**What and why**
- A wafer-handling robot that lifts, turns and reaches, can tilt to match a carrier, and can turn its hand at the wrist.
- It's for builders of process and inspection tools, who drop it into their deck and order it from our catalogue. Their carriers stand side by side in one plane, so the hand must enter them squarely from off centre.

**Handling**
- 300 mm wafers, slots 10 mm apart; payload 1 kg at the wafer's centre.
- Reach from the main axis to the wafer's centre: at least 520 mm.
- Vertical travel at least 250 mm, with 1° of tilt in any direction.
- Lift 250 mm/s, rotation 300°/s.
- Repeat a position within 0.2 mm.

**Fits into**
- Deck hole of 292 mm, four M6 threads on a 301 mm circle; lowered in from above.
- At most 500 mm below the deck, and 350 mm above it when lowered.
- Folded, the arm without its hand turns inside a 300 mm circle.
- Our existing controller: 48 V for motors, 24 V and 5 V, through two 50-way D-sub plugs; vacuum 0.7 bar below air through a 4 mm tube.

**Constraints**
- Mass at most 40 kg, for two people.
- ISO 14644-1 class 3 at the wafer, with the tool's air flowing down. No cables or hoses outside above the deck.
- After a stop or power failure the lift holds and the wafer stays gripped.
- The inside can be inspected in the tool without tools.

**Business**
- 150 a year; making cost at most €9,000.
- We have a general machine shop with sheet work, gear cutting and assembly. Suppliers offer casting, moulding, forging, extrusion, printing, grinding, heat treatment, coating, electronics and catalogue drives.

The designer's answer:

**What the stretched arm asks**

The hard case is the arm fully out with 1 kg. The payload gives 10 N × 0.587 m = 5.9 N m about the main axis. With the links, wrist and hand I estimate 15.6 N m. About 23 kg travels with the lift.

**Three links, to fold small**

A 300 mm wafer needs its centre well clear of the wrist. I take 240 mm, which leaves the wafer's edge 90 mm from the wrist axis. At the required 520 mm the wrist must then go out 280 mm. Two equal links swung to 85° would be 141 mm long. With ends of 35 mm radius they would fold into a 351 mm circle, which is too large.

Links of 87, 174 and 87 mm fold into 244 mm. Belts turn the first elbow at twice the shoulder's angle, backward, and the second by the same angle forward. The wrist then runs on a straight line, 348 mm × sine of the shoulder angle: 347 mm at 85°, and 587 mm at the wafer.

**Three screws that lift and tilt**

A single lift with a tilting stage on top needs three motors of different kinds and more height. Three equal screws under a triangular top plate also need three motors, but make one unit 450 times a year. Equal travel lifts; 3.5 mm of difference across the 133.5 mm triangle tilts by 1.5°.

The rods stand on an 89 mm radius. The worst one carries 23 × 9.81 / 3 + 2 × 15.6 / (3 × 0.089) = 192 N. A 100 W servo of 0.32 N m, belted 20 to 45 teeth onto a 10 mm lead, gives 0.32 × 2.25 × 2π / 0.01 = 452 N before losses. Its brake holds as much. At 300 mm/s the motor turns at 4,050 rpm, under its top of 5,000.

Each 28 mm stainless rod meets the top plate through a universal joint on needle bearings. The joints float 0.35 mm each way along one pin, the first in x and the others in y, so the three guides don't fight. Two rods therefore take the arm's turning torque: the two arm motors braking at their limits give 12 + 7 = 19 N m, which over 154 mm is 123 N each and bends a rod 0.18 mm. A 20 mm rod would bend nearly four times as much.

**Two belt trains in the column**

Both arm motors hang in the column, which keeps them off the arm. Each has a 4:1 planetary head and two belt stages, 16 to 48 and 20 to 90 teeth: 54:1. Rotation gets 0.32 × 54 = 17.3 N m before losses, against 8 rated. At 360°/s its motor runs at 3,240 rpm.

The second train turns a hollow central shaft. With the rotation sleeve still, 2.125 turns of this shaft give one of link 1, so reach has 114.75:1. Amplifier limits cap the axes at 12 and 15 N m; the second is 15 / 2.125 = 7 N m at the central shaft. Then rotation's 20 mm belt pulls 279 N; over six teeth that is 23 N per centimetre of tooth, where AT3 bears 32.

**The yaw motor rides on the wrist**

A yaw motor in the column would need another concentric shaft and a further belt in every link. I put a 30 W actuator with a 30:1 strain-wave head on link 3 instead, beside the yaw axis. A 20-tooth pinion drives a split 60-tooth gear, which springs keep free of play.

The price is a can 122 mm tall and a heavier wrist. The can reaches 69 mm from the wrist axis, so it never stands over the wafer. A dam and a slinger under the gears are meant to keep their debris inside.

**A blade for 10 mm slots**

A wafer and a 3 mm blade leave 6.2 mm of a slot. Aluminium would sag about 4.7 mm under 1 kg. Stainless 304 sags about 1.7 mm; the thin part alone gives 10 × 156³ / (3 × 193,000 × 49) = 1.3 mm. Ceramic is stiffer, but costs more.

The root is 4.6 mm thick and ends 6 mm before the wafer's edge. The wafer touches only a rim and a middle land. Their 1,230 mm² pocket holds with 86 N at 0.7 bar. On the blade's PTFE coat, with friction near 0.1, that resists some 10 N sideways; at 300°/s, 1 kg on the stretched arm pulls 5.24² × 0.587 = 16 N.

**Keeping the drum's dirt below**

The column passes the flange with a 12 mm gap. Full tilt both ways at full height uses 10 mm of it. A bellows would close the gap, but flexes and sheds beside the wafer. Instead a fan rated at 20 l/s draws air down through the drum. The column displaces about 9 l/s at full speed; the fan's real flow through the base plate's 60 mm hole has to be worked out.

**Lines that bend and never twist**

Two cables and a vacuum tube run to the wrist through the hollow central shaft and posts; a third cable leaves them at link 1's home switch. Slip rings would wear and shed. At the shoulder the lines form a four-turn helix for 281° of movement each way; at each elbow they lie in a spiral of 2.8 turns. A hanging loop of cables, earth wire and tube follows the lift inside the drum.

**Making 150 a year**

- Flange, base plate, top plate, decks and links are milled from 6061-T6. Casting would add patterns and still need every bearing seat machined. All but the two decks inside the column are anodised.
- The column's shafts, the elbow and wrist posts and the lift rods are turned from stainless 303, which needs no coating.
- Skins, panels and column covers are laser-cut 5052 sheet, rolled and painted. Three panels come off with thumb screws.
- The windows' panes are milled from clear polycarbonate, with a step that is glued to a ledge or behind the sheet, so they lie flush outside. The wrist's curved pane is cut from a turned ring. All get a clear static-dissipative coat.
- Belt wheels would normally need a special hob. A module 0.9, 14.5° gear hob has a base pitch of 2.74 mm against the belt's 2.72, so it cuts them instead. The blanks are first turned to their finished tip diameter.
- Motors, ball screws, guides, bearings, belts and encoders are catalogue parts.

**Building and servicing**

The base, uprights and flange are closed first, and each ball nut is tightened after its carriage has run up and down. The column is built on the bench, then the arm on top of it, with the lines threaded plugs and all. Panes are glued in before their lids, covers and can go on. The whole column is lowered in and its rods are screwed from below. Skins and bottom plate go on last. With link 1's lid off and the arm out, both its belts can be tensioned from above.

**Check against the brief**

- Slots and payload: not shown. Of 6.2 mm free, 1 kg takes an estimated 1.7 mm at the wafer's centre and about 2 mm more at its far edge; the arm's own sag has to be added.
- Entering off-centre carriers squarely: met to √(347² − 280²) = 205 mm off centre at 520 mm forward; yaw is ±180°. The carriers' spacing has to be asked of the buyer.
- Reach: met, 587 mm.
- Travel and tilt: met, 280 mm level. Full 1.5° tilt needs the lift at least 20 mm up and a few millimetres below its top; from 20 to 270 mm both hold.
- Speeds: met, 300 mm/s and 360°/s; with 1 kg on the stretched arm, only once the blade's coat grips better.
- Repeatability: to be tested. Rods and uprights flex while the arm accelerates, and the stretched arm with 1 kg has about 29 times the rotor's inertia, so settling time must be worked out.
- Deck: met. The drum is 288 mm over its screw heads with the thumb screws out and the panels taped on for lowering. The deck's threads lie only 1.5 mm from its hole, so tighten them gently.
- Below and above the deck: met, 440 and 314 mm.
- Folded circle: met, 244 mm.
- Controller and vacuum: open. Plugs and tube are as given, and five motors run on 48 V, but the yaw motor needs 24 V: either the controller can drive that, or the motor must change.
- Mass: not shown. My budget is 31 kg, a sum of the pieces nearer 36, too close to 40 for an estimate; to be weighed, cables and all.
- Cleanliness: to be tested. Narrow gaps and airflow are all that seals the drum, the links and the wrist.
- No outside lines: met.
- Stop and power failure: the lift is met, 452 N against 192. The vacuum valve is normally open behind a check valve, so the grip stays while the tool's vacuum lasts; how long it holds after that is to be tested, and a reservoir added if that's too short. Rotation, reach and yaw have no brakes; whether a tilted arm drifts is to be tested; if so, they need them.
- Inspection by hand: missed for the lift belts, whose bottom plate needs a key and must get thumb screws; otherwise met. The drum has six thumb screws a panel. The covers of the column and the arm need a key, so the column covers, link lids and wrist can have flush, sealed windows, which show the belts, lines and yaw gears with everything closed. The column's windows all stand clear of the flange once the lift is 221 mm up.
- Cost: not costed, so the €9,000 stays open. The gear hob, the repeated lift units and the catalogue drives serve it.

design.py (build123d, millimetres) builds the pieces and their assembly, and ends with product, the parts list, where each made piece names the folder of its shop programs. Part 1 of 5:

FILE: design.py
"""Three-link wafer handling robot with a tilting three-screw lift and wrist yaw."""

import math
from functools import cache

from build123d import *


# ---------------------------------------------------------------- drum and frame
DRUM_R, SKIN_T, SKIN_Z0, SKIN_Z1 = 142.5, 1.52, 0.5, 439.4
SKIN_IN = DRUM_R - SKIN_T
FRAME_R = SKIN_IN - 0.1
SEAMS, SEAM_GAP, SEAM_SCREW_OFF = (-60.5, 114.5), 0.4, 2.3  # degrees round the drum
SEAM_SCREW_ZS, SKIN_PIN_ZS = (39, 121, 223, 325, 405), (133, 336.5)
STRIP_HALF, STRIP_Z0, STRIP_Z1 = 5, 48, 436
PANEL_ANGLES, PANEL_HALF, PANEL_Z0, PANEL_Z1, PANEL_T, PANEL_CORNER = (16, 136, 256), 20.8, 34.5, 351, 1.52, 12
PANEL_SCREWS = [(side * off, z) for off, z in ((14.8, 345), (18.4, 243), (18.4, 141.5)) for side in (-1, 1)]
EDGE_BREAK = 0.3  # on the edges that hands meet: milled on flange and links, brushed on skins and panels
HATCH_HALF, HATCH_Z0, HATCH_Z1 = 15, 52, 334  # the opening behind a panel
PORT_ANGLE, PORT_HALF, PORT_Z0, PORT_Z1 = 207, 17, 38.5, 146
PORT_R, PORT_W, PORT_H = 132, 86, 105
PORT_POST, PORT_POST_Y, PORT_POST_SCREWS, PORT_SCREW_ZS = (16, 8), 38, 8, (75, 148)  # two posts back the connector plate
PLUG_ZS, INLET_Z = (98, 135), 63
EARTH_STUD_Y, TERMINAL_T = 24, 0.8  # the earth stud stands beside the inlet
PLUG_CUT, PLUG_SCREWS = (57, 14), 61.1  # D-sub, shell size D (IEC 60807-3)
FLANGE_R, FLANGE_Z0, FLANGE_T, FLANGE_SPIGOT = 159, 440, 12.7, 3
MOUNT_R, MOUNT_D, MOUNT_ANGLE = 150.5, 6.6, 7
BOTTOM_T, BASE_Z0, BASE_T, FOOT_D, FOOT_AT = 4.76, 31, 16, 16, (90, 20)
FAN_W, FAN_H, FAN_SCREWS, FAN_AT, VENT_D, VENT_AT = 80, 15, 71.5, (85, -14), 60, (85, -8)  # places are radius and angle
BASE_Z1, FRAME_Z1 = BASE_Z0 + BASE_T, FLANGE_Z0 - FLANGE_SPIGOT

# ---------------------------------------------------------------- one of three lift units, x outward
UNIT_ANGLES = (60, 180, 300)
STROKE, TILT, LEAD = 280, 1.5, 10  # the stroke is what the drum's height holds
OVERRUN = (1, 3)  # from the ends of the stroke to the buffers
ROD_CIRCLE_R, ROD_D, ROD_L, ROD_FOOT, ROD_TIP, ROD_TAPER, ROD_SCREW_R = 89, 28, 294, 26, 22, 8, 7
ROD_AT = (ROD_CIRCLE_R * math.cos(math.radians(60)), -ROD_CIRCLE_R * math.sin(math.radians(60)))
SCREW_AT, LIFT_MOTOR_AT, MOTOR_SINK, MOTOR_SLIDE = (102, -50), (39.6, -6.1), 10, 3
UPRIGHT_X, UPRIGHT_T, UPRIGHT_W, RAIL_Y, UPRIGHT_SCREWS = 118, 16, 36, -12, 24
RAIL_Z0, RAIL_L, RAIL_W, RAIL_PITCH, RAIL_HOLES = 62, 370, 15, 60, 6
RIB_H, RIB_W, UPRIGHT_DOWELS, DATUM_PINS = 2.5, 4, 11, 36  # the rail lies against a rib, and the block against two pins in its bracket
BLOCK_Z, BLOCK_L, BLOCK_STEEL, BLOCK_W, GUIDE_H, BLOCK_SCREWS = 106, 75, 53, 34, 28, (26, 34)  # size 15 guide, long block (ISO 12090)
BLOCK_X, BLOCK_HOLES = UPRIGHT_X - GUIDE_H, [(sy * BLOCK_SCREWS[0] / 2, sz * BLOCK_SCREWS[1] / 2) for sy in (-1, 1) for sz in (-1, 1)]
RAIL_SCREW_ZS = [RAIL_Z0 + RAIL_L / 2 + RAIL_PITCH * (k - (RAIL_HOLES - 1) / 2) for k in range(RAIL_HOLES)]
BRACKET_T, BRACKET_LEG = 46, 16
BRACKET_Z0, BRACKET_Z1 = BLOCK_Z - BRACKET_T / 2, BLOCK_Z + BRACKET_T / 2
BUFFER_D, BUFFER_AT, BUFFER_STUD = 12, (99, -78), 8  # an ear of the bracket meets them end on
BUFFER_HS = (BRACKET_Z0 - OVERRUN[0] - BASE_Z1, FRAME_Z1 - BRACKET_Z1 - STROKE - OVERRUN[1])
NUT_D, NUT_FLANGE, NUT_BODY, NUT_PLAY = 24, 10, 38.5, 0.6  # the nut finds its own place on the screw before it is tightened
NUT_SCREWS = [(16 * math.cos(math.radians(a)), 16 * math.sin(math.radians(a))) for a in (30, 150, 210, 330)]
NIP = 0.3  # by so much a clamped bearing stands out of its seat
THRUST_Z1, RETAINER_T, RETAINER_SCREW_R = BASE_Z1 + NIP, 3.04, 15.5
LIFT_SWITCH_AT, LIFT_BELT_Z, SCREW_Z0 = (127, 100), 17.5, 11  # x and height of the switch's screw
MOTOR_SCREWS = [(s * 23 / math.sqrt(2), -s * 23 / math.sqrt(2)) for s in (-1, 1)]  # 40 mm servo flange, 46 circle

# ---------------------------------------------------------------- tilting column
TOP_Z1, TOP_T, TOP_CORNER = 467, 12.7, 49
TOP_Z0 = TOP_Z1 - TOP_T
FORK_L, FORK_W, FORK_BASE, FORK_PIN, FORK_H, FORK_SPIGOT, FORK_DOWEL, CROSS_W, CROSS_OFFSET = 30, 15, 10, 19.5, 26, 2, 10.5, 16, 12
WAVE_GAP = 0.7  # room for a wave washer beside a gimbal block
# Each gimbal floats along the pin that has no washer: the first in x, the other two in y. So each rod holds the top plate one way only, and no guide fights another
FLOAT = WAVE_GAP / 2
ROLL_Z = TOP_Z0 - FORK_PIN
PITCH_Z = ROLL_Z - CROSS_OFFSET
ROD_Z1 = PITCH_Z - FORK_PIN
ROD_Z0 = ROD_Z1 - ROD_L
OPENING_CORNER, COVER_CORNER, COVER_T, COVER_Z0, COVER_Z1, COVER_SCREW_Y = 47.5, 35.5, 1.52, 155, 454, 40
DECK_CORNER = COVER_CORNER - COVER_T - 0.1
HOUSING_D, HOUSING_Z0, HOUSING_Z1, HOUSING_SCREW_R = 96, 404, 456, 43.5
HOUSING_FOOT_SCREWS = [(HOUSING_SCREW_R * math.cos(math.radians(a)), HOUSING_SCREW_R * math.sin(math.radians(a))) for a in (50, 130, 230, 310)]
SPINDLE_D, SPINDLE_Z0, SPINDLE_SCREW_R, RING_T, RING_SCREW_R = 72, 412, 30, 4, 26.5
DECK_T, DECK_Z0, MOTOR_DECK_Z0, FLOOR_T = 10, 395, 308, 8
MOTOR_DECK_Z1, FLOOR_Z1 = MOTOR_DECK_Z0 + DECK_T, COVER_Z0 + FLOOR_T
COVER_SCREW_ZS = (MOTOR_DECK_Z0 + DECK_T / 2, DECK_Z0 + DECK_T / 2)  # both rows rise above the flange with the lift
DECK_POSTS, POST_SPIGOT, FLOOR_POSTS, FLOOR_POST_SINK = [(60, 0), (-60, 42), (-60, -42)], (9, 3), [(22, 68), (-68, 18), (22, -68)], 4.2
COUNTER_R, COUNTER_ANGLES, COUNTER_D, COUNTER_Z0 = 57, (90, -90), 10, 295  # rotation, reach
COUNTERS = [(COUNTER_R * math.cos(math.radians(a)), COUNTER_R * math.sin(math.radians(a))) for a in COUNTER_ANGLES]
ARM_MOTORS, ARM_MOTOR_TURN, PLANETARY, HEAD_L, HEAD_FLANGE = [(43.5, 32), (43.5, -32)], 270, 4, 36, 8  # each has a planetary head: ratio, length, flange
NUT_SLOT = (7.2, 3.4)  # keeps a motor screw's nut from turning: width, depth
SLEEVE_Z0, SLEEVE_Z1, SHAFT_Z0, SHAFT_Z1, SHAFT_BORE = 366, 499, 293, 520.5, 11.5
WHEEL_W, BELT_W, PINION_W, REACH_BELT_W, WIDE_WHEEL_W, WIDE_BELT_W, FIRST_BELT_Z = 11, 10, 18, 16, 22, 20, 326.5
ROTATION_WHEEL_Z0, REACH_WHEEL_Z0, ROTATION_SEAT_Z, SLEEVE_FLOAT = 366, 340, DECK_Z0 + 2, 0.5  # the sleeve's lower bearing floats
ROTATION_RECESS, REACH_RECESS = (64, 8), (64, 10)  # each wheel's locknut is sunk in it: diameter, depth
SECOND_BELT_ZS = (ROTATION_WHEEL_Z0 + WIDE_WHEEL_W / 2, REACH_WHEEL_Z0 + WIDE_WHEEL_W / 2)
ROTATION_STOP, REACH_STOP, STOP_D, STOP_L, STOP_OUT = 193, 88, 6, 18, (6, 9)  # the hard stops lie 3 degrees past the working ranges
ROTATION_MARK_R, DECK_STOP_R, DECK_STOP_L, FINGER_W, STOP_RING_T, WHEEL_HUB_D = 33, 41.5, 14, 6, 4.76, 42
KEEPER, KEEPER_GROOVE = (41, 47, 0.8), (WIDE_WHEEL_W + STOP_RING_T + 0.1, 1)  # the stop ring's retaining ring; its groove's height and width
FINGER_LAG, DECK_STOP_LAG = (math.degrees(math.asin((FINGER_W + STOP_D) / 2 / r)) for r in (ROTATION_MARK_R, DECK_STOP_R))
DECK_STOP_ANGLE = ROTATION_STOP - 180 + FINGER_LAG + DECK_STOP_LAG
DECK_CABLE_AT, BUSH_D = (-68, 0), 9.5  # the plugs of the thin leads pass a hole of this size
STAY_X, STAY_T, STAY_BORE, STAY_DROP = -36, 3.04, 10, 80  # grips the arm's lines under the reach shaft
LOOP_XS, LOOP_ZS = (127, 97, 22), (87.5, 336)  # the cable loop's three legs and two turns, in the first lift unit's frame
LOOP_YS, LOOP_DS = (17.5, 23.5, 29, 33.2, 36.7, 41.5, 47.5), (5, 5, 4, 2.5, 2.5, 5, 5)  # two signal cables, the tube, yaw phases, earth, and the two arm motors
COMB_ZS, COMB_BACK, COMB_W, COMB_L, COMB_H, FLOOR_COMB_SCREWS = (200, 310), 5.5, 13, 45, 8, (21, 38)
VALVE_AT, VACUUM_SWITCH_AT, AIR_SCREWS, COLUMN_EARTH_AT = (44, 8.5), (44, -8), 24, (-67, -36)
BOARD_T, BOARD_LIFT = 1.6, 8
BASE_BOARD, BASE_BOARD_X, COLUMN_BOARD, COLUMN_BOARD_AT = (50, 70), 88, (76, 62), (-16, -18)
# Sockets on the boards: x, y and turn
BASE_SOCKETS = {"controller": (4, 0, 90), "lift motor 1": (-19, -18, 90), "lift motor 2": (-19, 0, 90), "lift motor 3": (-19, 18, 90),
                "lift home 1": (10, -29, 0), "lift home 2": (19, -20, 90), "lift home 3": (10, 29, 0), "fan": (-2, 29, 0)}
COLUMN_SOCKETS = {"data": (12, 15, 0), "controller": (-6, 19, 0), "rotation motor": (28, 16, 0), "rotation encoder": (28, 8, 0), "reach encoder": (28, 0, 0), "reach motor": (28, -8, 0),
                  "yaw motor": (12, -4, 0), "rotation home": (-16, -12, 0), "reach home": (-14, 2, 0), "yaw home": (-2, -12, 0), "vacuum switch": (22, -17, 0), "valve": (22, -25, 0),
                  "yaw phases in": (-30, 14, 0), "yaw phases out": (-30, 6, 0)}

# ---------------------------------------------------------------- belts: AT3 profile (ISO 17396), polyurethane on steel cords
PITCH, TOOTH_H, TOOTH_TIP, FLANK, BELT_BACK, CORD = 3, 1.1, 1.5, 25, 0.8, 0.205  # CORD: from a wheel's tips to the belt's cords
LIFT_TEETH, FIRST_TEETH, SECOND_TEETH = (20, 45), (16, 48), (20, 90)
SHOULDER_TEETH, PINION_TEETH, HUB_TEETH, ELBOW_TEETH = 100, 32, 50, 49  # HUB: at the first elbow; ELBOW: both wheels in link 2
BELT_LENGTHS = {"Lift": 252, "First": 201, "Second": 300, "Shoulder": 417, "Reach": 300, "Elbow": 501}  # stock lengths, which the centre distances and idlers are set to
HOB_MODULE, HOB_ANGLE = 0.9, 14.5  # this hob's base pitch is within 1% of that of the belt's 25 degree rack, so it cuts the belt's flank
# An idler turns on an eccentric bush about its screw. From where it is drawn, each takes up at least 1.4 mm of belt and gives 0.6
IDLER_D, IDLER_THROW, IDLER_HEX, IDLER_HEAD, IDLER_KEY_R = 20, 2.5, 3, 2.5, 7.8
IDLER_H, WIDE_IDLER_H, DECK_IDLER_H = (width + 3 for width in (BELT_W, REACH_BELT_W, WIDE_BELT_W))
SHOULDER_IDLER, REACH_IDLER, ELBOW_IDLER = (56.5, 24.5, 180), (53, -22, 180), (-20, 12, 180)  # the screw's x and y, and the bush's turn
DECK_IDLER_R, DECK_IDLER_LAG, DECK_IDLER_TURN = 57, 24, 221  # its screw stands so many degrees from its countershaft

# ---------------------------------------------------------------- arm
LINK = 87  # links of 1 : 2 : 1
END_R, WALL_R, HUB_R, WRIST_R = 35, 27.5, 76.5, 49
LINK_FLOOR, PILOT, CAP_D, CAP_T = 5, 1, 67, 3.5
L1_Z0, L1_Z1, L1_LID_T, L1_SPLIT, L1_COLLAR_Z = 471.5, 526, 5, 48, 535.5
L1_ROOM_R, L1_LID_SCREW_R, L1_SEAT_H, L1_SIDE_SCREW_Z = 68, 72, 12.5, 480.5
L1_LID_ANGLES, L1_COLLAR_ANGLES = (75, 145, 215, 285), (-40, 40)
L1_PAD_ANGLE, L1_PAD_ZS = -61.5, (489, 516)
TONGUE_AT, TONGUE_R, TONGUE_BLEND = (50, 29), 11, 4  # link 1's lid reaches over both idlers' screws
REACH_MARK_R, L1_SWITCH_H, L1_LEDGE_X, REACH_STOP_R, LUG_W = 39, 9.5, 47, 40.5, 10
LUG_ANGLE = REACH_STOP + math.degrees(math.asin((LUG_W + STOP_D) / 2 / REACH_STOP_R))
# The lines cross link 1 in a liner, a trough and a chimney, clear of its belts and wheels
LINER, FLARE, CHIMNEY_X, CHIMNEY_D, TROUGH_SCREW_AT, TROUGH_W, TROUGH_H, TROUGH_FLOOR = (STAY_BORE, 11), (12.6, 0.5), 56, 11.4, (60, 7.6), 9, 4.7, 1.5
TROUGH_Z0, BRACKET_1_Z0 = SHAFT_Z1 + 0.5, L1_Z0 + L1_SEAT_H
LINER_Z0, L2_CLIPS = SHAFT_Z0 - 2, [(9, -8), (-43, -8)]
L1_EARTH_R, L2_EARTH_AT, L2_EARTH_BOSS = 61, (-2, 3), (8, 4)  # earth screws, on a stop lug and on a boss
L2_Z0, L2_Z1, LID_T, L2_SPLIT, L2_STEP, L2_LAP, L2_COLLAR_Z = 537, 571, 3, -41, 4, 3.5, 582.5  # the lid laps over the collar
L2_LUG_X, L2_LUG_Z, L2_PAD_XS, L2_PAD_ZS = 57, 567.5, (0, 15), (547, 563)
LID_SCREW_Y = 31
L2_LID_SCREWS = [(-34, s * LID_SCREW_Y) for s in (-1, 1)]
L2_COLLAR_SCREWS = [(-49, s * LID_SCREW_Y) for s in (-1, 1)]
L3_Z0, L3_Z1, WRIST_CAP_T = 584, 603, 5.5
NOTCH_AT, NOTCH_W, NOTCH_H = (8.5, -47.5), 3, 2.5  # in the wrist cap's rim
L3_LID_SCREWS = [(x, s * LID_SCREW_Y) for x in (-72, -52) for s in (-1, 1)]
WRIST_CAP_SCREWS = [(45 * math.cos(math.radians(a)), 45 * math.sin(math.radians(a))) for a in (0, 90, 270)]
FOOT_R, FOOT_H, FOOT_SCREW_R, POST_SHOULDERS = 22, 8, 17, (12, 9.5)  # elbow posts
POST_WINDOW, WRIST_WINDOW = (11, 7), (10, 7.5)  # width and height of the cable ways under the posts
HUB_D, HUB_SCREW_R = 44, 19  # elbow hubs
SEAT1_Z, SEAT2_Z, SEAT3_Z = (z + LINK_FLOOR - PILOT for z in (L1_Z0, L2_Z0, L3_Z0))
HUB1_Z0, HUB1_Z1, HUB2_Z0, HUB2_Z1 = SEAT1_Z + POST_SHOULDERS[0], L2_Z0 + PILOT, SEAT2_Z + POST_SHOULDERS[1], L3_Z0 + PILOT
SPINDLE_Z1, POST1_Z1, POST2_Z1 = L1_Z0 + PILOT, HUB2_Z0 + WHEEL_W, HUB2_Z1 + 6.5
L1_BELT_ZS, L2_BELT_Z = (SLEEVE_Z1 - WHEEL_W / 2, SHAFT_Z1 - PINION_W / 2), HUB2_Z0 + WHEEL_W / 2
# No line is twisted. At each joint the lines are bonded edge to edge and wound between two grips, so that the joint's turn only bends them
# Shoulder: a helix of four turns under the reach shaft, which 281 degrees open to R22 or close to R15. Elbows: a spiral of 2.8 turns in a cup, with room for 230 degrees each way
LINE_D, SQUEEZE, HELIX_R, HELIX_QUARTERS, HELIX_RISE = 2.5, 0.2, 18, 16, 39.5
SPIRAL_RS, SPIRAL_QUARTERS, SPIRAL_EXIT = (13.7, 28.2), 11, 35  # it leaves the cup at this angle to the link
LANES = {"phases": (0, 2.8), "air": (0, 0), "signals": (0, -2.8), "home": (-2.4, 0)}  # in the liner
POST_LANES = {"phases": (1.3, 4), "air": (3.1, 2), "signals": (1.3, 0)}  # in the mouth of an elbow post
LEVELS, LINE_DS = {"phases": 0, "signals": 2.55, "air": 5.1, "home": 7.45}, dict.fromkeys(POST_LANES, LINE_D) | {"home": 2}  # in a coil
CUP_R, CUP_WALL, CUP_H, CUP_FLOOR, CUP_EYE, CUP_EARS, CUP_TONGUE = 31, 1.5, 9, 1, 16, 23.5, (38, 40)
CUP_ZS, GRIP_D, GRIP_L, GRIP_SINK = (L2_Z1 - CUP_H, L3_Z1 - CUP_H), 13, 6, 11.5  # a post's grip is seated so far under its cup
# Parallel keys (DIN 6885): width, length, height of the middle
SLEEVE_KEYS, SHAFT_KEY, POST_KEY, WRIST_KEY = [(4, 10, 386), (4, 10, 481)], (3, 10, 358), (3, 10, 545), (3, 6, 661.5)
COUNTER_KEYS = [(3, 12, 331), (3, 36, 364)]  # the long one serves the pulley of either train
MOTOR_KEY, YAW_KEY, SCREW_KEY = (2, 12, 18), (2, 12, 14), (2, 12, 19)  # a motor's is measured from its flange
KEY_DEPTH = {2: (1.2, 1), 3: (1.8, 1.4), 4: (2.5, 1.8)}  # in the shaft, in the hub

# ---------------------------------------------------------------- wrist and blade
NECK_D, CAN_X, CAN_R, CAN_Z0, CAN_Z1 = 41, -20, 49, 632, 754
CAN_T, CAN_FLOOR_T, CAN_LID_T, CAN_SCREW_ZS = 2, 8, 6, (635.5, 751)
HOLDER_Z0, HOLDER_H, NOSE_L, NOSE_H, NECK_SCREW = 610, 16, 50, 14, (180, 622)
# Rotary vacuum joint: the upper seal runs in a smaller bore than the port's, so no seal is drawn past the port
UNION_DS, UNION_SEAL_ZS, UNION_STEP_Z, SEAL_CORD, SEAL_DEPTH = (26, 24), (614.5, 622.2), 620.3, 1.5, 1.35
UNION_Z, UNION_CHANNEL, UNION_PORT_R, UNION_PORT_ANGLE, WRIST_BARB_Z = 618.4, 22, 8.4, 105, 598
WRIST_FOOT_R, WRIST_FOOT_H, WRIST_SCREW_R, YAW_SCREW_R = 20, 6, 16.5, 16.75
YAW_Z0, YAW_Z1, BRIDGE_Z0, BRIDGE_T, BRIDGE_R = HOLDER_Z0 + HOLDER_H, 650, 658, 8, 44
BRIDGE_Z1 = BRIDGE_Z0 + BRIDGE_T
# The yaw gear is split. Four springs of 12 N turn its loose half against the pinion's other flanks with 0.8 N m
GEAR_MODULE, GEAR_TEETH, GEAR_PLAY, GEARHEAD = 0.8, (20, 60), 0.04, 30
GEAR_W, GEAR_HUB, GEAR_LUG, LOOSE_W = 7.4, (28, 3.4), (19.5, 6), 3.3  # hub: diameter and height; lug: reach and width
SPRING_R, SPRING_D, SPRING_WIRE, SPRING_L, SPRING_FREE = 16.5, 3, 0.5, 5.5, 7.4
# Out of mesh the loose half stops 0.33 out of line, at the teeth. The pinion is lowered further out, where it has 0.6 of play, and is then slid in, which winds the half back
LUG_GAP, MESH_SLIDE = 0.25, 0.7
# Labyrinth under the gears: a dam on the can's floor stands up inside the lip of a slinger on the yaw shaft
DAM_D, DAM_H, MAZE_GAP, SLINGER_D, SLINGER_SEAT, SLINGER_Z1, YAW_FLAG = 44.6, 3, 0.5, 49.6, 40, 649, (3, 8)
DAM_Z1 = CAN_Z0 + CAN_FLOOR_T + DAM_H
YAW_MOTOR_X, PINION_HUB, MOTOR_PLATE_T, MOTOR_PLATE_EARS = -GEAR_MODULE * sum(GEAR_TEETH) / 2, 6, 5, 22
PILLARS, YAW_SWITCH_ANGLE, BRIDGE_CABLE_AT = [(CAN_X, 38), (CAN_X, -38), (-60, 8)], 180, (-47, -22)
BRIDGE_EARTH_AT, CONTACT_AT = (8, -23), (0, 21.6)  # the earth screw, and the contact that runs on the yaw gear
BLADE_W, BLADE_Y0, BLADE_STEP, BLADE_ROOT_T, BLADE_T = 30, 21.5, 84, 4.6, 3
NOSE_T = NOSE_H - BLADE_ROOT_T
WAFER_Y, PADDLE_R, RIM_RS, LAND_R, LAND_H = 240, 23, (20, 21), 3, 0.3
BLADE_PORT_Y, POCKET_PORT_Y, CHANNEL, FOIL_W, FOIL_T, BLADE_SCREW_SINK = 38, 223, (3.2, 1.7), 7, 0.3, 3.6
BLADE_SCREWS = [(x, y) for x in (-9.5, 9.5) for y in (33, 45)]

# ---------------------------------------------------------------- windows: clear panes with a static-dissipative coat, glued in flush
PANE_RIM, PANE_T, PANE_CORNER, PANE_PLAY = 2.5, 1.48, 6, 0.15  # the rim's width, and its thickness behind a sheet
L1_PANE, L2_PANE, L3_PANE = (6, 20, 64, 64), (41, 0, 126, 36), (-LINK, 0, 38, 38)  # the middle's x and y, length, width
COVER_PANE, COVER_PANES = (0, 0, 65, 50), ((60, 37, 356.5), (180, -37, 265))  # one at the belts, one at the lines: angle, place across, height
CAN_PANE, CAN_PANE_AT = (0, 0, 16, 40), (125, 20)  # beside the yaw gears: angle, height above the can's foot

# ---------------------------------------------------------------- standard sizes
THREAD = {2.5: 0.45, 3: 0.5, 4: 0.7, 5: 0.8, 6: 1.0}
TAP_DRILL = {2.5: 2.05, 3: 2.5, 4: 3.3, 5: 4.2, 6: 5.0}
CLEAR = {2.5: 2.9, 3: 3.4, 4: 4.5, 5: 5.5, 6: 6.6}
HEAD_D, HEAD_BORE = {2.5: 4.5, 3: 5.5, 4: 7, 5: 8.5, 6: 10}, {3: 6.5, 4: 8, 5: 9.5, 6: 11}
KEY_AF, SUNK = {2.5: 2, 3: 2.5, 4: 3, 5: 4, 6: 5}, 2.24
BEARINGS = {"HK0608": (6, 10, 8), "688": (8, 16, 5), "626": (6, 19, 6), "708": (8, 22, 7), "71803": (17, 26, 5), "71804": (20, 32, 7), "6807": (35, 47, 7), "71812": (60, 78, 10)}
CLINCH_HOLE, LEAD_IN, FLAG_SEAT, PIN_SEAT, STOP_SEAT, CUP_SEAT = 4.2, 0.4, 2.98, 3.98, 5.98, 9.97  # pins of 3, 4 and 6 mm and a needle bearing's cup are pressed into these seats
DOWEL, DIAMOND_LAND, DIAMOND_FLANK, DIAMOND_PLAY = (4, 10), 1, 30, 0.02  # the locating pins of frame and forks: diameter and length; the head of a diamond pin
SPACER_TUBES = {17: (17.27, 19.05), 20: (20.45, 22.23), 60: (60.2, 63.5)}  # stock tube for each journal: bore, outside
TIGHT, SLIP = 0.01, 0.03  # the interference of a bearing's seat; the play of a wheel or nut that slides on
WARM_TIGHT = 0.03  # the shoulder's large seats in aluminium stay tight to 32 K of warming
# Pressed rings close on their balls, and a nut shortens a thin spacer. So each inner spacer is by this much longer than its housing's shoulders are apart
SPINDLE_OVER, SHAFT_OVER, ELBOW_OVER, YAW_OVER = 0.07, 0.06, 0.04, 0.04
GLUE_GAP = 0.04  # room for retaining compound round an outer ring

BOTTOM, UNDER = (Align.CENTER, Align.CENTER, Align.MIN), (Align.CENTER, Align.CENTER, Align.MAX)
FLIP, OUTWARD = Rot(180, 0, 0), Rot(0, 90, 0)  # z turned down; z turned to +x


# ================================================================ helpers
def polar(r, angle):
    return r * math.cos(math.radians(angle)), r * math.sin(math.radians(angle))


def ring_of(r, count, first=0):
    return [polar(r, first + 360 * k / count) for k in range(count)]


def from_above(points, z):
    return [Pos(x, y, z) for x, y in points]


def from_below(points, z):
    return [Pos(x, y, z) * FLIP for x, y in points]


def radial(r, angle, z, across=0):
    """A place on a wall, with z pointing outward."""
    return Rot(0, 0, angle) * Pos(r, across, z) * OUTWARD


def section(*corners):
    """Half section for a revolve about z, from corners (diameter, z) or (diameter, z, chamfer)."""
    points, flat = [], [Vector(c[0] / 2, 0, c[1]) for c in corners]
    for k, corner in enumerate(corners):
        near = flat[k - 1], flat[(k + 1) % len(flat)]
        points += [flat[k] + (p - flat[k]).normalized() * corner[2] for p in near] if len(corner) > 2 else [flat[k]]
    return Face(Wire.make_polygon(points))


def cut_round(*corners):
    add(Solid.revolve(section(*corners), 360, Axis.Z), mode=Mode.SUBTRACT)


def plain_hole(d, depth, lead_in=0):
    mouth = [(d + 2 * lead_in, 0), (d, -lead_in)] if lead_in else [(d, 0)]
    cut_round((0, 0), *mouth, (d, -depth), (0, -depth))


def drilled_hole(d, depth):
    cut_round((0, 0), (d, 0), (d, -depth), (0, -depth - 0.3 * d))


def tapped_hole(size, depth):
    """Blind: the tap drill goes three pitches past the thread."""
    core, floor = TAP_DRILL[size], depth + 3 * THREAD[size]
    cut_round((0, 0), (size, 0), (size, -depth), (core, -depth), (core, -floor), (0, -floor - 0.3 * core))


def sunk_hole(size, depth):
    head = SUNK * size
    cut_round((0, 0), (head, 0), (CLEAR[size], (CLEAR[size] - head) / 2), (CLEAR[size], -depth), (0, -depth))


def bored_hole(size, depth, head):
    cut_round((0, 0), (HEAD_BORE[size], 0), (HEAD_BORE[size], -head), (CLEAR[size], -head), (CLEAR[size], -depth), (0, -depth))


def shaft_keyway(d, key, z0):
    width, length, z = key
    with BuildSketch(Plane.YZ.offset(d / 2 - KEY_DEPTH[width][0])) as seat:
        with Locations((0, z - z0)):
            SlotOverall(length, width, rotation=90)
    extrude(seat.sketch, width, mode=Mode.SUBTRACT)


def hub_keyway(d, width):
    Box(d / 2 + KEY_DEPTH[width][1], width, 200, align=(Align.MIN, Align.CENTER, Align.CENTER), mode=Mode.SUBTRACT)


def tip_d(teeth):
    return teeth * PITCH / math.pi - 2 * CORD


def half_gap(r, module, teeth, shift, play, flank):
    """Half the angle of a hobbed gap at a radius, in radians."""
    angle, involute = math.radians(flank), lambda a: math.tan(a) - a
    base = module * teeth / 2 * math.cos(angle)
    return (math.pi / 2 - 2 * shift * math.tan(angle) + play / module) / teeth - involute(angle) + involute(math.acos(min(base / r, 1)))


def tooth_gaps(module, teeth, tip, z, shift=0.0, play=0.0, steps=1, flank=20):
    """The gaps that a hob leaves in a blank of diameter tip."""
    root = module * (teeth / 2 - 1.25 + shift)
    radii = [root + (tip / 2 + 0.05 - root) * k / steps for k in range(steps + 1)]
    side = [polar(r, math.degrees(half_gap(r, module, teeth, shift, play, flank))) for r in radii]
    gap = Face(Wire.make_polygon([*((x, -y) for x, y in side), (tip / 2 + 0.5, 0), *reversed(side)]))
    return [Pos(0, 0, z) * Rot(0, 0, 360 * k / teeth) * gap for k in range(teeth)]


def hob_setting(teeth):
    """Shift and side cut for a groove as deep as the belt's tooth and, at half height, as wide: it has no play."""
    middle, width = (tip_d(teeth) - TOOTH_H) / 2, TOOTH_TIP + TOOTH_H * math.tan(math.radians(FLANK))
    shift = (tip_d(teeth) / 2 - TOOTH_H) / HOB_MODULE - teeth / 2 + 1.25
    return shift, HOB_MODULE * teeth * (width / 2 / middle - half_gap(middle, HOB_MODULE, teeth, shift, 0, HOB_ANGLE))


def belt_teeth(teeth, z0, width):
    gaps = tooth_gaps(HOB_MODULE, teeth, tip_d(teeth), z0, *hob_setting(teeth), steps=1 if teeth > 60 else 2, flank=HOB_ANGLE)
    extrude(gaps, width, dir=(0, 0, 1), mode=Mode.SUBTRACT)


def triangle(corner):
    """The column's outline: round corners about the three rods."""
    with BuildSketch() as shape:
        RegularPolygon(ROD_CIRCLE_R, 3)
        offset(amount=corner)
    return shape.sketch


def keyhole(r, reach, half, blend):
    """A disc at the origin, blended into a bar whose round end is centred on x = reach."""
    with BuildSketch() as shape:
        Circle(r)
        with Locations((reach / 2, 0)):
            SlotCenterToCenter(abs(reach), 2 * half)
        fillet([v for v in shape.vertices() if abs(abs(v.Y) - half) < 1e-3 and abs(math.hypot(v.X, v.Y) - r) < 1e-3], blend)
    return shape.sketch


def tangent_band(a, ra, b, rb):
    """The corners of the band that joins two circles."""
    way, lean = math.degrees(math.atan2(b[1] - a[1], b[0] - a[0])), math.degrees(math.acos((ra - rb) / math.dist(a, b)))
    spot = lambda c, r, angle: (c[0] + polar(r, angle)[0], c[1] + polar(r, angle)[1])
    return spot(a, ra, way - lean), spot(b, rb, way - lean), spot(b, rb, way + lean), spot(a, ra, way + lean)


def joined_circles(a, ra, b, rb):
    Polygon(*tangent_band(a, ra, b, rb), align=None)
    for centre, r in ((a, ra), (b, rb)):
        with Locations(centre):
            Circle(r)


def corners(plan, inward):
    """The vertices at which the outline of a sketch turns inward, or outward."""
    face, found = plan.face(), []
    for v in face.outer_wire().vertices():
        around = sum(face.is_inside(Vector(v) + Vector(*polar(0.05, a + 1))) for a in range(0, 360, 10))
        found += [v] * (around > 19 if inward else around < 17)
    return found


def inside_corners(plan):
    return corners(plan, True)


def outside_corners(plan):
    return corners(plan, False)


def shell(r0, r1, a0, a1, z0, z1, corner=0):
    """A part of a cylinder's wall, with round corners."""
    wall = Solid.revolve(Rot(0, 0, a0) * section((2 * r0, z0), (2 * r1, z0), (2 * r1, z1), (2 * r0, z1)), a1 - a0, Axis.Z)
    return wall.fillet(corner, wall.edges().sort_by(SortBy.LENGTH)[:4]) if corner else wall


def pane_outline(pane, grow=0.0):
    x, y, length, width = pane
    with BuildSketch() as shape:
        with Locations((x, y)):
            RectangleRounded(length + 2 * grow, width + 2 * grow, PANE_CORNER + grow)
    return shape.sketch


def lid_window(pane, thickness, play=0.0, mode=Mode.SUBTRACT):
    """The opening in a lid, with a ledge half way down; or the pane that fills it."""
    extrude(pane_outline(pane, -play), thickness, mode=mode)
    extrude(Pos(0, 0, thickness / 2) * pane_outline(pane, PANE_RIM - play), thickness / 2, mode=mode)


def cover_panes(z0=0):
    """Places on the outside of the first column cover."""
    return [radial(ROD_CIRCLE_R / 2 + COVER_CORNER, a, z - z0, across) for a, across, z in COVER_PANES]


UNITS = [Rot(0, 0, a) for a in UNIT_ANGLES]
PORT = Rot(0, 0, PORT_ANGLE)
RODS = ring_of(ROD_CIRCLE_R, 3)
UPRIGHT_MID = UPRIGHT_X + UPRIGHT_T / 2
UPRIGHT_HOLES = [(UPRIGHT_MID, RAIL_Y + s * UPRIGHT_SCREWS / 2) for s in (-1, 1)]
DOWELS, UPRIGHT_SIDE = [(UPRIGHT_MID, RAIL_Y + s * UPRIGHT_DOWELS / 2) for s in (-1, 1)], RAIL_Y + UPRIGHT_W / 2
DATUM_Y = RAIL_Y + BLOCK_W / 2 + 2
GIMBALS = [RODS[0], *((x, y + FLOAT) for x, y in RODS[1:])]  # each block stands in the middle of its float
FORK_SEATS = [(ROD_CIRCLE_R + FLOAT, 0), *GIMBALS[1:]]
ARM_MOTOR_HOLES = [(x + s * MOTOR_SCREWS[0][1], y + s * MOTOR_SCREWS[0][1]) for x, y in ARM_MOTORS for s in (-1, 1)]
RETAINER_HOLES = [(SCREW_AT[0] + x, SCREW_AT[1] + y) for x, y in ring_of(RETAINER_SCREW_R, 3, 30)]
PORT_POSTS = [(PORT_R - SKIN_T - PORT_POST[0] / 2, s * PORT_POST_Y) for s in (-1, 1)]
PORT_HOLES = [(x + s * PORT_POST_SCREWS / 2, y) for x, y in PORT_POSTS for s in (-1, 1)]
FAN = Rot(0, 0, FAN_AT[1]) * Pos(FAN_AT[0], 0)
FAN_HOLES = ring_of(FAN_SCREWS / math.sqrt(2), 4, 45)
ROD_HOLES = ring_of(ROD_SCREW_R, 3)
DECK_STOPS = [polar(DECK_STOP_R, s * DECK_STOP_ANGLE) for s in (1, -1)]
AIR_HOLES = [(x + s * AIR_SCREWS / 2, y) for x, y in (VALVE_AT, VACUUM_SWITCH_AT) for s in (-1, 1)]
ENCODERS = [(Pos(0, 0) * Rot(0, 0, 90), 30), (Pos(*COUNTERS[0]), 19)]  # place, and radius of the ears
SWITCH_L, SWITCH_W, SWITCH_HOLE, SWITCH_EYE, FLAG_OUT = 25, 6, 20, 3, 0.5  # a steel flag stands out by FLAG_OUT, to pass close by its switch
DECK_IDLER = (*polar(DECK_IDLER_R, -DECK_IDLER_LAG), DECK_IDLER_TURN)  # with its countershaft on +x
DECK_IDLERS = [(*polar(DECK_IDLER_R, a - s * DECK_IDLER_LAG), a + s * DECK_IDLER_TURN) for a, s in zip(COUNTER_ANGLES, (1, -1))]


def in_units(places):
    return [unit * place for unit in UNITS for place in places]


def board_holes(size, at=(0, 0)):
    return [(at[0] + sx * (size[0] / 2 - 4), at[1] + sy * (size[1] / 2 - 4)) for sx in (-1, 1) for sy in (-1, 1)]


def cover_screws(corner, z):
    return [radial(ROD_CIRCLE_R / 2 + corner, a, z, s * COVER_SCREW_Y) for a in UNIT_ANGLES for s in (-1, 1)]


def panel_screws(r, angles=PANEL_ANGLES, z0=0):
    return [radial(r, a + off, z - z0) for a in angles for off, z in PANEL_SCREWS]


# ================================================================ frame
def bottom_outline():
    with BuildSketch() as shape:
        Circle(FRAME_R)
        for y in range(-30, 31, 10):  # the fan's grille
            with Locations(FAN * Pos(0, y)):
                SlotOverall(round(2 * math.sqrt((FAN_W / 2 - 2) ** 2 - y ** 2)), 6, mode=Mode.SUBTRACT)
    return shape.sketch


def make_bottom_plate():  # closes the belt room, and carries the fan that draws the drum's air down and out
    with BuildPart() as plate:
        extrude(bottom_outline(), BOTTOM_T)
        with Locations(in_units(from_below([FOOT_AT], 0))):
            sunk_hole(5, BOTTOM_T)
        with Locations([FAN * p for p in from_below(FAN_HOLES, 0)]):
            sunk_hole(4, BOTTOM_T)
    return plate.part


def make_foot_spacer():
    height = BASE_Z0 - BOTTOM_T
    with BuildPart() as spacer:
        revolve(section((CLEAR[5], 0), (FOOT_D, 0, LEAD_IN), (FOOT_D, height, LEAD_IN), (CLEAR[5], height)), Axis.Z)
    return spacer.part


def make_base_plate():
    with BuildPart() as base:
        Cylinder(FRAME_R, BASE_T, align=BOTTOM)
        # Motor seats: the slots let a motor slide to tension its belt
        seats = in_units([Pos(*LIFT_MOTOR_AT)])
        with BuildSketch(Plane.XY.offset(BASE_T)):
            with Locations(seats):
                RectangleRounded(42 + MOTOR_SLIDE, 42, 5)
        extrude(amount=-MOTOR_SINK, mode=Mode.SUBTRACT)
        with BuildSketch():
            with Locations(seats):
                SlotCenterToCenter(MOTOR_SLIDE, 30.2)
                with Locations(MOTOR_SCREWS):
                    SlotCenterToCenter(MOTOR_SLIDE, CLEAR[4])
        extrude(amount=BASE_T - MOTOR_SINK, mode=Mode.SUBTRACT)
        with Locations(in_units(from_above([SCREW_AT], BASE_T))):
            plain_hole(BEARINGS["708"][1], 2 * BEARINGS["708"][2] - NIP, LEAD_IN)
            plain_hole(19.5, BASE_T)
        with Locations(in_units(from_above(RETAINER_HOLES, BASE_T))):
            tapped_hole(3, 8)
        with Locations(in_units(from_above(UPRIGHT_HOLES, BASE_T))):
            plain_hole(CLEAR[5], BASE_T)
        with Locations(in_units(from_above(DOWELS, BASE_T))):
            plain_hole(PIN_SEAT, BASE_T)
        with Locations(in_units(from_above([FOOT_AT], BASE_T))):
            plain_hole(5, BASE_T)
        with Locations(in_units(from_above([ROD_AT], BASE_T))):
            plain_hole(25, BASE_T)  # way for the rod's screws
        with Locations((*polar(*VENT_AT), BASE_T)):
            plain_hole(VENT_D, BASE_T)
        with Locations(in_units(from_above([BUFFER_AT], BASE_T))):
            tapped_hole(6, BUFFER_STUD + 1.6)
        with Locations([PORT * p for p in from_above(PORT_HOLES, BASE_T)]):
            plain_hole(CLEAR[4], BASE_T)
        with Locations([PORT * p for p in from_above(board_holes(BASE_BOARD, (BASE_BOARD_X, 0)), BASE_T)]):
            tapped_hole(3, 8)
        with Locations([radial(FRAME_R, a - SEAM_SCREW_OFF, SEAM_SCREW_ZS[0] - BASE_Z0) for a in SEAMS]):
            tapped_hole(3, 7)
    return base.part


def make_upright():  # at each end a dowel places it, and a diamond pin sets it square to base and flange
    height = FRAME_Z1 - BASE_Z1
    ends = [(0, s * UPRIGHT_SCREWS / 2) for s in (-1, 1)]
    with BuildPart() as bar:
        Box(UPRIGHT_T, UPRIGHT_W, height, align=BOTTOM)
        with Locations((-UPRIGHT_T / 2, RAIL_W / 2)):
            Box(RIB_H, RIB_W, height, align=(Align.MAX, Align.MIN, Align.MIN))
        with Locations([radial(UPRIGHT_T / 2, 0, z - BASE_Z1) for z in RAIL_SCREW_ZS]):
            bored_hole(5, UPRIGHT_T, 6)
        with Locations(from_below(ends, 0) + from_above(ends, height)):
            tapped_hole(5, 14)
        for place, d in ((FLIP, 4), (Pos(0, 0, height), PIN_SEAT)):
            with Locations([Pos(0, y - RAIL_Y) * place for _, y in DOWELS]):
                drilled_hole(d, 5.5)  # dowel
        with Locations([radial(UPRIGHT_W / 2, 90, z - BASE_Z1, UPRIGHT_MID - x) for x, z in (LIFT_SWITCH_AT, *((LOOP_XS[0] - COMB_BACK, z) for z in COMB_ZS))]):
            tapped_hole(3, 8)
    return bar.part


def comb_body():
    """The cables stand in x = 0. Each snaps in from +x, and its seat grips it."""
    with BuildSketch() as plan:
        with Locations((-COMB_BACK - 4, UPRIGHT_SIDE)):
            Rectangle(COMB_W, COMB_L, align=(Align.MIN, Align.MIN))
        for y, d in zip(LOOP_YS, LOOP_DS):
            with Locations((0, y)):
                Circle(d / 2 - 0.1, mode=Mode.SUBTRACT)
                Rectangle(COMB_W, 0.8 * d, align=(Align.MIN, Align.CENTER), mode=Mode.SUBTRACT)
    extrude(plan.sketch, COMB_H / 2, both=True)


def make_cable_comb():  # holds the still leg of the cable loop
    with BuildPart() as comb:
        comb_body()
        with Locations(radial(UPRIGHT_SIDE + COMB_L, 90, 0, COMB_BACK)):
            plain_hole(3.9, COMB_L)
    return comb.part


def make_floor_comb():  # takes the pull of the loop's moving leg
    with BuildPart() as comb:
        comb_body()
        with Locations([(-COMB_BACK, y, COMB_H / 2) for y in FLOOR_COMB_SCREWS]):
            plain_hole(CLEAR[3], COMB_H)
    return comb.part


def make_flange():
    height = FLANGE_SPIGOT + FLANGE_T
    with BuildPart() as flange:
        revolve(section((0, 0), (2 * FRAME_R, 0), (2 * FRAME_R, FLANGE_SPIGOT), (2 * FLANGE_R, FLANGE_SPIGOT, EDGE_BREAK), (2 * FLANGE_R, height, EDGE_BREAK), (0, height)), Axis.Z)
        extrude(triangle(OPENING_CORNER), height, mode=Mode.SUBTRACT)
        with Locations(from_above(ring_of(MOUNT_R, 4, MOUNT_ANGLE), height)):
            plain_hole(MOUNT_D, height)
        with Locations(in_units(from_above(UPRIGHT_HOLES, height))):
            bored_hole(5, height, 5.7)
        with Locations(in_units(from_below(DOWELS, 0))):
            drilled_hole(4, 7)  # dowel
        with Locations(in_units(from_below([BUFFER_AT], 0))):
            tapped_hole(6, BUFFER_STUD + 1.6)
        with Locations(in_units(from_below([SCREW_AT], 0))):
            plain_hole(BEARINGS["688"][1], 7, LEAD_IN)
    return flange.part


def make_bearing_retainer():
    with BuildPart() as ring:
        with BuildSketch():
            Circle(RETAINER_SCREW_R + 5)
            Circle(9.25, mode=Mode.SUBTRACT)
            with Locations(ring_of(RETAINER_SCREW_R, 3, 30)):
                Circle(CLEAR[3] / 2, mode=Mode.SUBTRACT)
        extrude(amount=RETAINER_T)
    return ring.part


def make_lift_bracket():  # joins guide block, ball nut and rod
    sx, sy = SCREW_AT
    with BuildPart() as bracket:
        with BuildSketch() as plan:
            with Locations(SCREW_AT):
                Circle(20.5)
                Rectangle(50, 32, mode=Mode.INTERSECT)
            joined_circles(ROD_AT, 19, (BLOCK_X - 2, sy), 16)
            joined_circles((BLOCK_X + 2, sy), 12, BUFFER_AT, BUFFER_D / 2 + 1)
            with Locations((BLOCK_X - 2, sy)):
                Rectangle(sx - BLOCK_X, 32, align=(Align.MIN, Align.CENTER))
            with Locations((BLOCK_X, sy)):
                Rectangle(BRACKET_LEG, DATUM_Y + 5 - sy, align=(Align.MAX, Align.MIN))
            fillet(inside_corners(plan), 5)
        extrude(amount=BRACKET_T)
        with Locations((*SCREW_AT, BRACKET_T)):
            plain_hole(NUT_D + NUT_PLAY, BRACKET_T, LEAD_IN)
            with Locations(NUT_SCREWS):
                tapped_hole(4, 10)
        with Locations((*ROD_AT, BRACKET_T)):
            plain_hole(ROD_FOOT, BRACKET_Z1 - ROD_Z0, LEAD_IN)
        with Locations(from_below([(ROD_AT[0] - x, ROD_AT[1] + y) for x, y in ROD_HOLES], 0)):
            plain_hole(CLEAR[5], ROD_Z0 - BRACKET_Z0)
        with Locations(block_screws(BRACKET_T / 2)):
            plain_hole(CLEAR[4], BRACKET_LEG)
        with Locations(datum_pins(BRACKET_T / 2)):
            plain_hole(PIN_SEAT, BRACKET_LEG)
    return bracket.part


def datum_pins(z):
    return [radial(BRACKET_LEG - BLOCK_X, 180, z + s * DATUM_PINS / 2, -DATUM_Y) for s in (-1, 1)]


def block_screws(z):
    return [radial(BRACKET_LEG - BLOCK_X, 180, z + dz, dy - RAIL_Y) for dy, dz in BLOCK_HOLES]


def make_lift_rod():  # its tapered foot finds the bracket's socket, and three screws clock it
    foot, shoulder = ROD_FOOT - 0.03, BRACKET_Z1 - ROD_Z0 + 1
    with BuildPart() as rod:
        revolve(section((0, 0), (ROD_TIP, 0), (foot, ROD_TAPER), (foot, shoulder), (ROD_D, shoulder, LEAD_IN), (ROD_D, ROD_L, LEAD_IN), (0, ROD_L)), Axis.Z)
        with Locations(from_below(ROD_HOLES, 0)):
            tapped_hole(5, 15)
        with Locations((0, 0, ROD_L)):
            plain_hole(10, FORK_SPIGOT + 0.2)
            tapped_hole(5, 14)
        with Locations((0, FORK_DOWEL, ROD_L)):
            drilled_hole(4, 6)  # dowel
    return rod.part


def make_gimbal_fork():  # half of a universal joint, pin along y; where there is a wave washer, it holds the block against one cheek
    with BuildPart() as fork:
        Box(FORK_W, FORK_L, FORK_H, align=BOTTOM)
        with Locations((0, WAVE_GAP / 2, FORK_BASE)):
            Box(FORK_W, CROSS_W + WAVE_GAP, FORK_H, align=BOTTOM, mode=Mode.SUBTRACT)
        Cylinder(9.96 / 2, FORK_SPIGOT, align=UNDER)
        with Locations((0, 0, FORK_BASE)):
            bored_hole(5, FORK_BASE + FORK_SPIGOT, 5.2)
        with Locations(radial(FORK_L / 2, 90, FORK_PIN)):
            plain_hole(STOP_SEAT, FORK_L)  # the pin is pressed in
        with Locations(Pos(0, FORK_DOWEL) * FLIP):
            drilled_hole(PIN_SEAT, 5.5)  # the spigot places the fork, and a diamond pin clocks it
    return fork.part

def make_gimbal_block():  # each bore holds two needle bearings, whose hardened pin is picked 0.002 over their size: no play
    with BuildPart() as block:
        with Locations((0, 0, CROSS_OFFSET / 2)):
            Box(CROSS_W, CROSS_W, CROSS_OFFSET + CROSS_W)
        with Locations(radial(CROSS_W / 2, 90, 0), radial(CROSS_W / 2, 0, CROSS_OFFSET)):
            plain_hole(CUP_SEAT, CROSS_W)
    return block.part


# ================================================================ skins and panels
def skin_span(k):
    return SEAMS[k] + SEAM_GAP / 2, (SEAMS[1], SEAMS[0] + 360)[k] - SEAM_GAP / 2


def skin_openings(k):
    """Middle angle, half angle, lower and upper edge, corner radius."""
    a0, a1 = skin_span(k)
    openings = [(a, HATCH_HALF, HATCH_Z0, HATCH_Z1, 8) for a in PANEL_ANGLES] + [(PORT_ANGLE, PORT_HALF, PORT_Z0, PORT_Z1, 3)]
    return [o for o in openings if a0 < o[0] < a1]


def skin_holes(k):
    """Angle, height, diameter."""
    a0, a1 = skin_span(k)
    seam = a1 + SEAM_GAP / 2 - SEAM_SCREW_OFF
    nuts = [(a + off, z, CLINCH_HOLE) for a in PANEL_ANGLES if a0 < a < a1 for off, z in PANEL_SCREWS]
    return nuts + [(seam, z, CLEAR[3]) for z in SEAM_SCREW_ZS] + [(seam, z, 3) for z in SKIN_PIN_ZS]


def break_edges(sheet):
    """All round both faces of a rolled sheet."""
    chamfer([edge for face in sheet.faces().sort_by(SortBy.AREA)[-2:] for edge in face.edges()], EDGE_BREAK)


def skin(k):
    with BuildPart() as sheet:
        add(shell(SKIN_IN, DRUM_R, *skin_span(k), 0, SKIN_Z1 - SKIN_Z0))
        for angle, half, z0, z1, corner in skin_openings(k):
            add(shell(SKIN_IN - 1, DRUM_R + 1, angle - half, angle + half, z0 - SKIN_Z0, z1 - SKIN_Z0, corner), mode=Mode.SUBTRACT)
        break_edges(sheet)
        for angle, z, d in skin_holes(k):
            with Locations(radial(DRUM_R + 1, angle, z - SKIN_Z0)):
                plain_hole(d, SKIN_T + 2)
    return sheet.part


def make_side_skin():
    return skin(0)


def make_port_skin():
    return skin(1)


STRIP_NOTCH = (PANEL_ANGLES[1] - SEAMS[1] - PANEL_SCREWS[-1][0], [z for _, z in PANEL_SCREWS[2::2]], 8)  # clears a panel's nuts


def make_lap_strip():  # backs a seam
    angle, heights, width = STRIP_NOTCH
    with BuildPart() as strip:
        add(shell(SKIN_IN - SKIN_T, SKIN_IN, -STRIP_HALF, STRIP_HALF, 0, STRIP_Z1 - STRIP_Z0))
        with Locations([radial(DRUM_R, -SEAM_SCREW_OFF, z - STRIP_Z0) for z in SEAM_SCREW_ZS[1:]]):
            plain_hole(CLINCH_HOLE, 6)
        for z in heights:
            with Locations(radial(DRUM_R, angle, z - STRIP_Z0)):
                plain_hole(width, 6)
                Box(width, 10, 6, align=(Align.CENTER, Align.MIN, Align.MAX), mode=Mode.SUBTRACT)
    return strip.part


def make_access_panel():
    with BuildPart() as panel:
        add(shell(DRUM_R, DRUM_R + PANEL_T, -PANEL_HALF, PANEL_HALF, 0, PANEL_Z1 - PANEL_Z0, PANEL_CORNER))
        break_edges(panel)
        with Locations(panel_screws(DRUM_R + 3, [0], PANEL_Z0)):
            plain_hole(CLEAR[3], 5)
    return panel.part


def plug_outline(width, height):
    with BuildSketch() as shape:
        Trapezoid(width, height, 80)
        fillet(shape.vertices(), 2.5)
    return shape.sketch


INLET_D = 8.2


def connector_outline():
    """As seen from outside, with y upward from the base."""
    with BuildSketch() as shape:
        Rectangle(PORT_W, PORT_H, align=(Align.CENTER, Align.MIN))
        with Locations([(0, z - BASE_Z1) for z in PLUG_ZS]):
            add(plug_outline(*PLUG_CUT), mode=Mode.SUBTRACT)
            with GridLocations(PLUG_SCREWS, 0, 2, 1):
                Circle(CLEAR[3] / 2, mode=Mode.SUBTRACT)
        with Locations((0, INLET_Z - BASE_Z1)):
            Circle(INLET_D / 2, mode=Mode.SUBTRACT)
        with Locations((EARTH_STUD_Y, INLET_Z - BASE_Z1)):
            Circle(CLEAR[4] / 2, mode=Mode.SUBTRACT)
        with Locations([(y, z - BASE_Z1) for _, y in PORT_POSTS for z in PORT_SCREW_ZS]):
            Circle(CLEAR[3] / 2, mode=Mode.SUBTRACT)
    return shape.sketch


def make_connector_plate():
    with BuildPart() as plate:
        extrude(connector_outline(), SKIN_T)
    return plate.part


def make_connector_post():  # takes the push of plugging in
    with BuildPart() as post:
        Box(*PORT_POST, PORT_H, align=BOTTOM)
        with Locations(from_below([(s * PORT_POST_SCREWS / 2, 0) for s in (-1, 1)], 0)):
            tapped_hole(4, 11)
        with Locations([radial(PORT_POST[0] / 2, 0, z - BASE_Z1) for z in PORT_SCREW_ZS]):
            tapped_hole(3, 8)
    return post.part


def circuit_board(size):
    with BuildPart() as board:
        with BuildSketch():
            RectangleRounded(*size, 2)
            with Locations(board_holes(size)):
                Circle(1.6, mode=Mode.SUBTRACT)
        extrude(amount=BOARD_T)
    return board.part


def make_base_board():
    return circuit_board(BASE_BOARD)


def make_column_board():
    return circuit_board(COLUMN_BOARD)


# ================================================================ column
def make_top_plate():
    with BuildPart() as plate:
        extrude(triangle(TOP_CORNER), TOP_T)
        with Locations(FLIP):
            plain_hole(HOUSING_D, HOUSING_Z1 - TOP_Z0, LEAD_IN)
            plain_hole(SPINDLE_D + 1, TOP_T)
        with Locations(from_above(ring_of(HOUSING_SCREW_R, 6, 30), TOP_T)):
            bored_hole(4, TOP_T, 4.5)
        with Locations(from_below(FORK_SEATS, 0)):
            plain_hole(10, FORK_SPIGOT + 0.2)
            plain_hole(5, TOP_T)
        with Locations(from_below([(x - FORK_DOWEL, y) for x, y in FORK_SEATS], 0)):
            drilled_hole(4, 6)  # dowel
    return plate.part


def make_shoulder_housing():
    seat, width = BEARINGS["71812"][1] - WARM_TIGHT, BEARINGS["71812"][2]
    height, low, outside = HOUSING_Z1 - HOUSING_Z0, SPINDLE_Z0 + width - HOUSING_Z0, HOUSING_D - 0.04
    with BuildPart() as housing:
        revolve(section((seat, 0, LEAD_IN), (outside, 0, LEAD_IN), (outside, height, LEAD_IN), (seat, height, LEAD_IN),
                        (seat, height - width), (74, height - width), (74, low), (seat, low)), Axis.Z)
        with Locations(from_above(ring_of(HOUSING_SCREW_R, 6, 30), height) + from_below(HOUSING_FOOT_SCREWS, 0)):
            tapped_hole(4, 11)
    return housing.part


def make_shoulder_spindle():  # carries link 1
    journal, (_, seat, width) = BEARINGS["71812"][0] + TIGHT, BEARINGS["6807"]
    height, collar, head = SPINDLE_Z1 - SPINDLE_Z0, HOUSING_Z1 - SPINDLE_Z0, SPINDLE_D - 0.04
    with BuildPart() as spindle:
        revolve(section((43, NIP), (journal, NIP, LEAD_IN), (journal, collar), (65, collar), (65, collar + 0.5), (head, collar + 0.5), (head, height, LEAD_IN),
                        (seat, height, LEAD_IN), (seat, height - width), (43, height - width)), Axis.Z)
        with Locations(from_above(ring_of(SPINDLE_SCREW_R, 6, 30), height)):
            tapped_hole(4, 9.5)
        with Locations(from_below(ring_of(RING_SCREW_R, 4, 45), NIP)):
            tapped_hole(3, 8)
    return spindle.part


def make_spindle_ring():  # clamps the shoulder bearings' inner rings on their spacer
    with BuildPart() as ring:
        revolve(section((44, 0), (65, 0, LEAD_IN), (65, RING_T), (44, RING_T)), Axis.Z)
        with Locations(from_below(ring_of(RING_SCREW_R, 4, 45), 0)):
            sunk_hole(3, RING_T)
    return ring.part
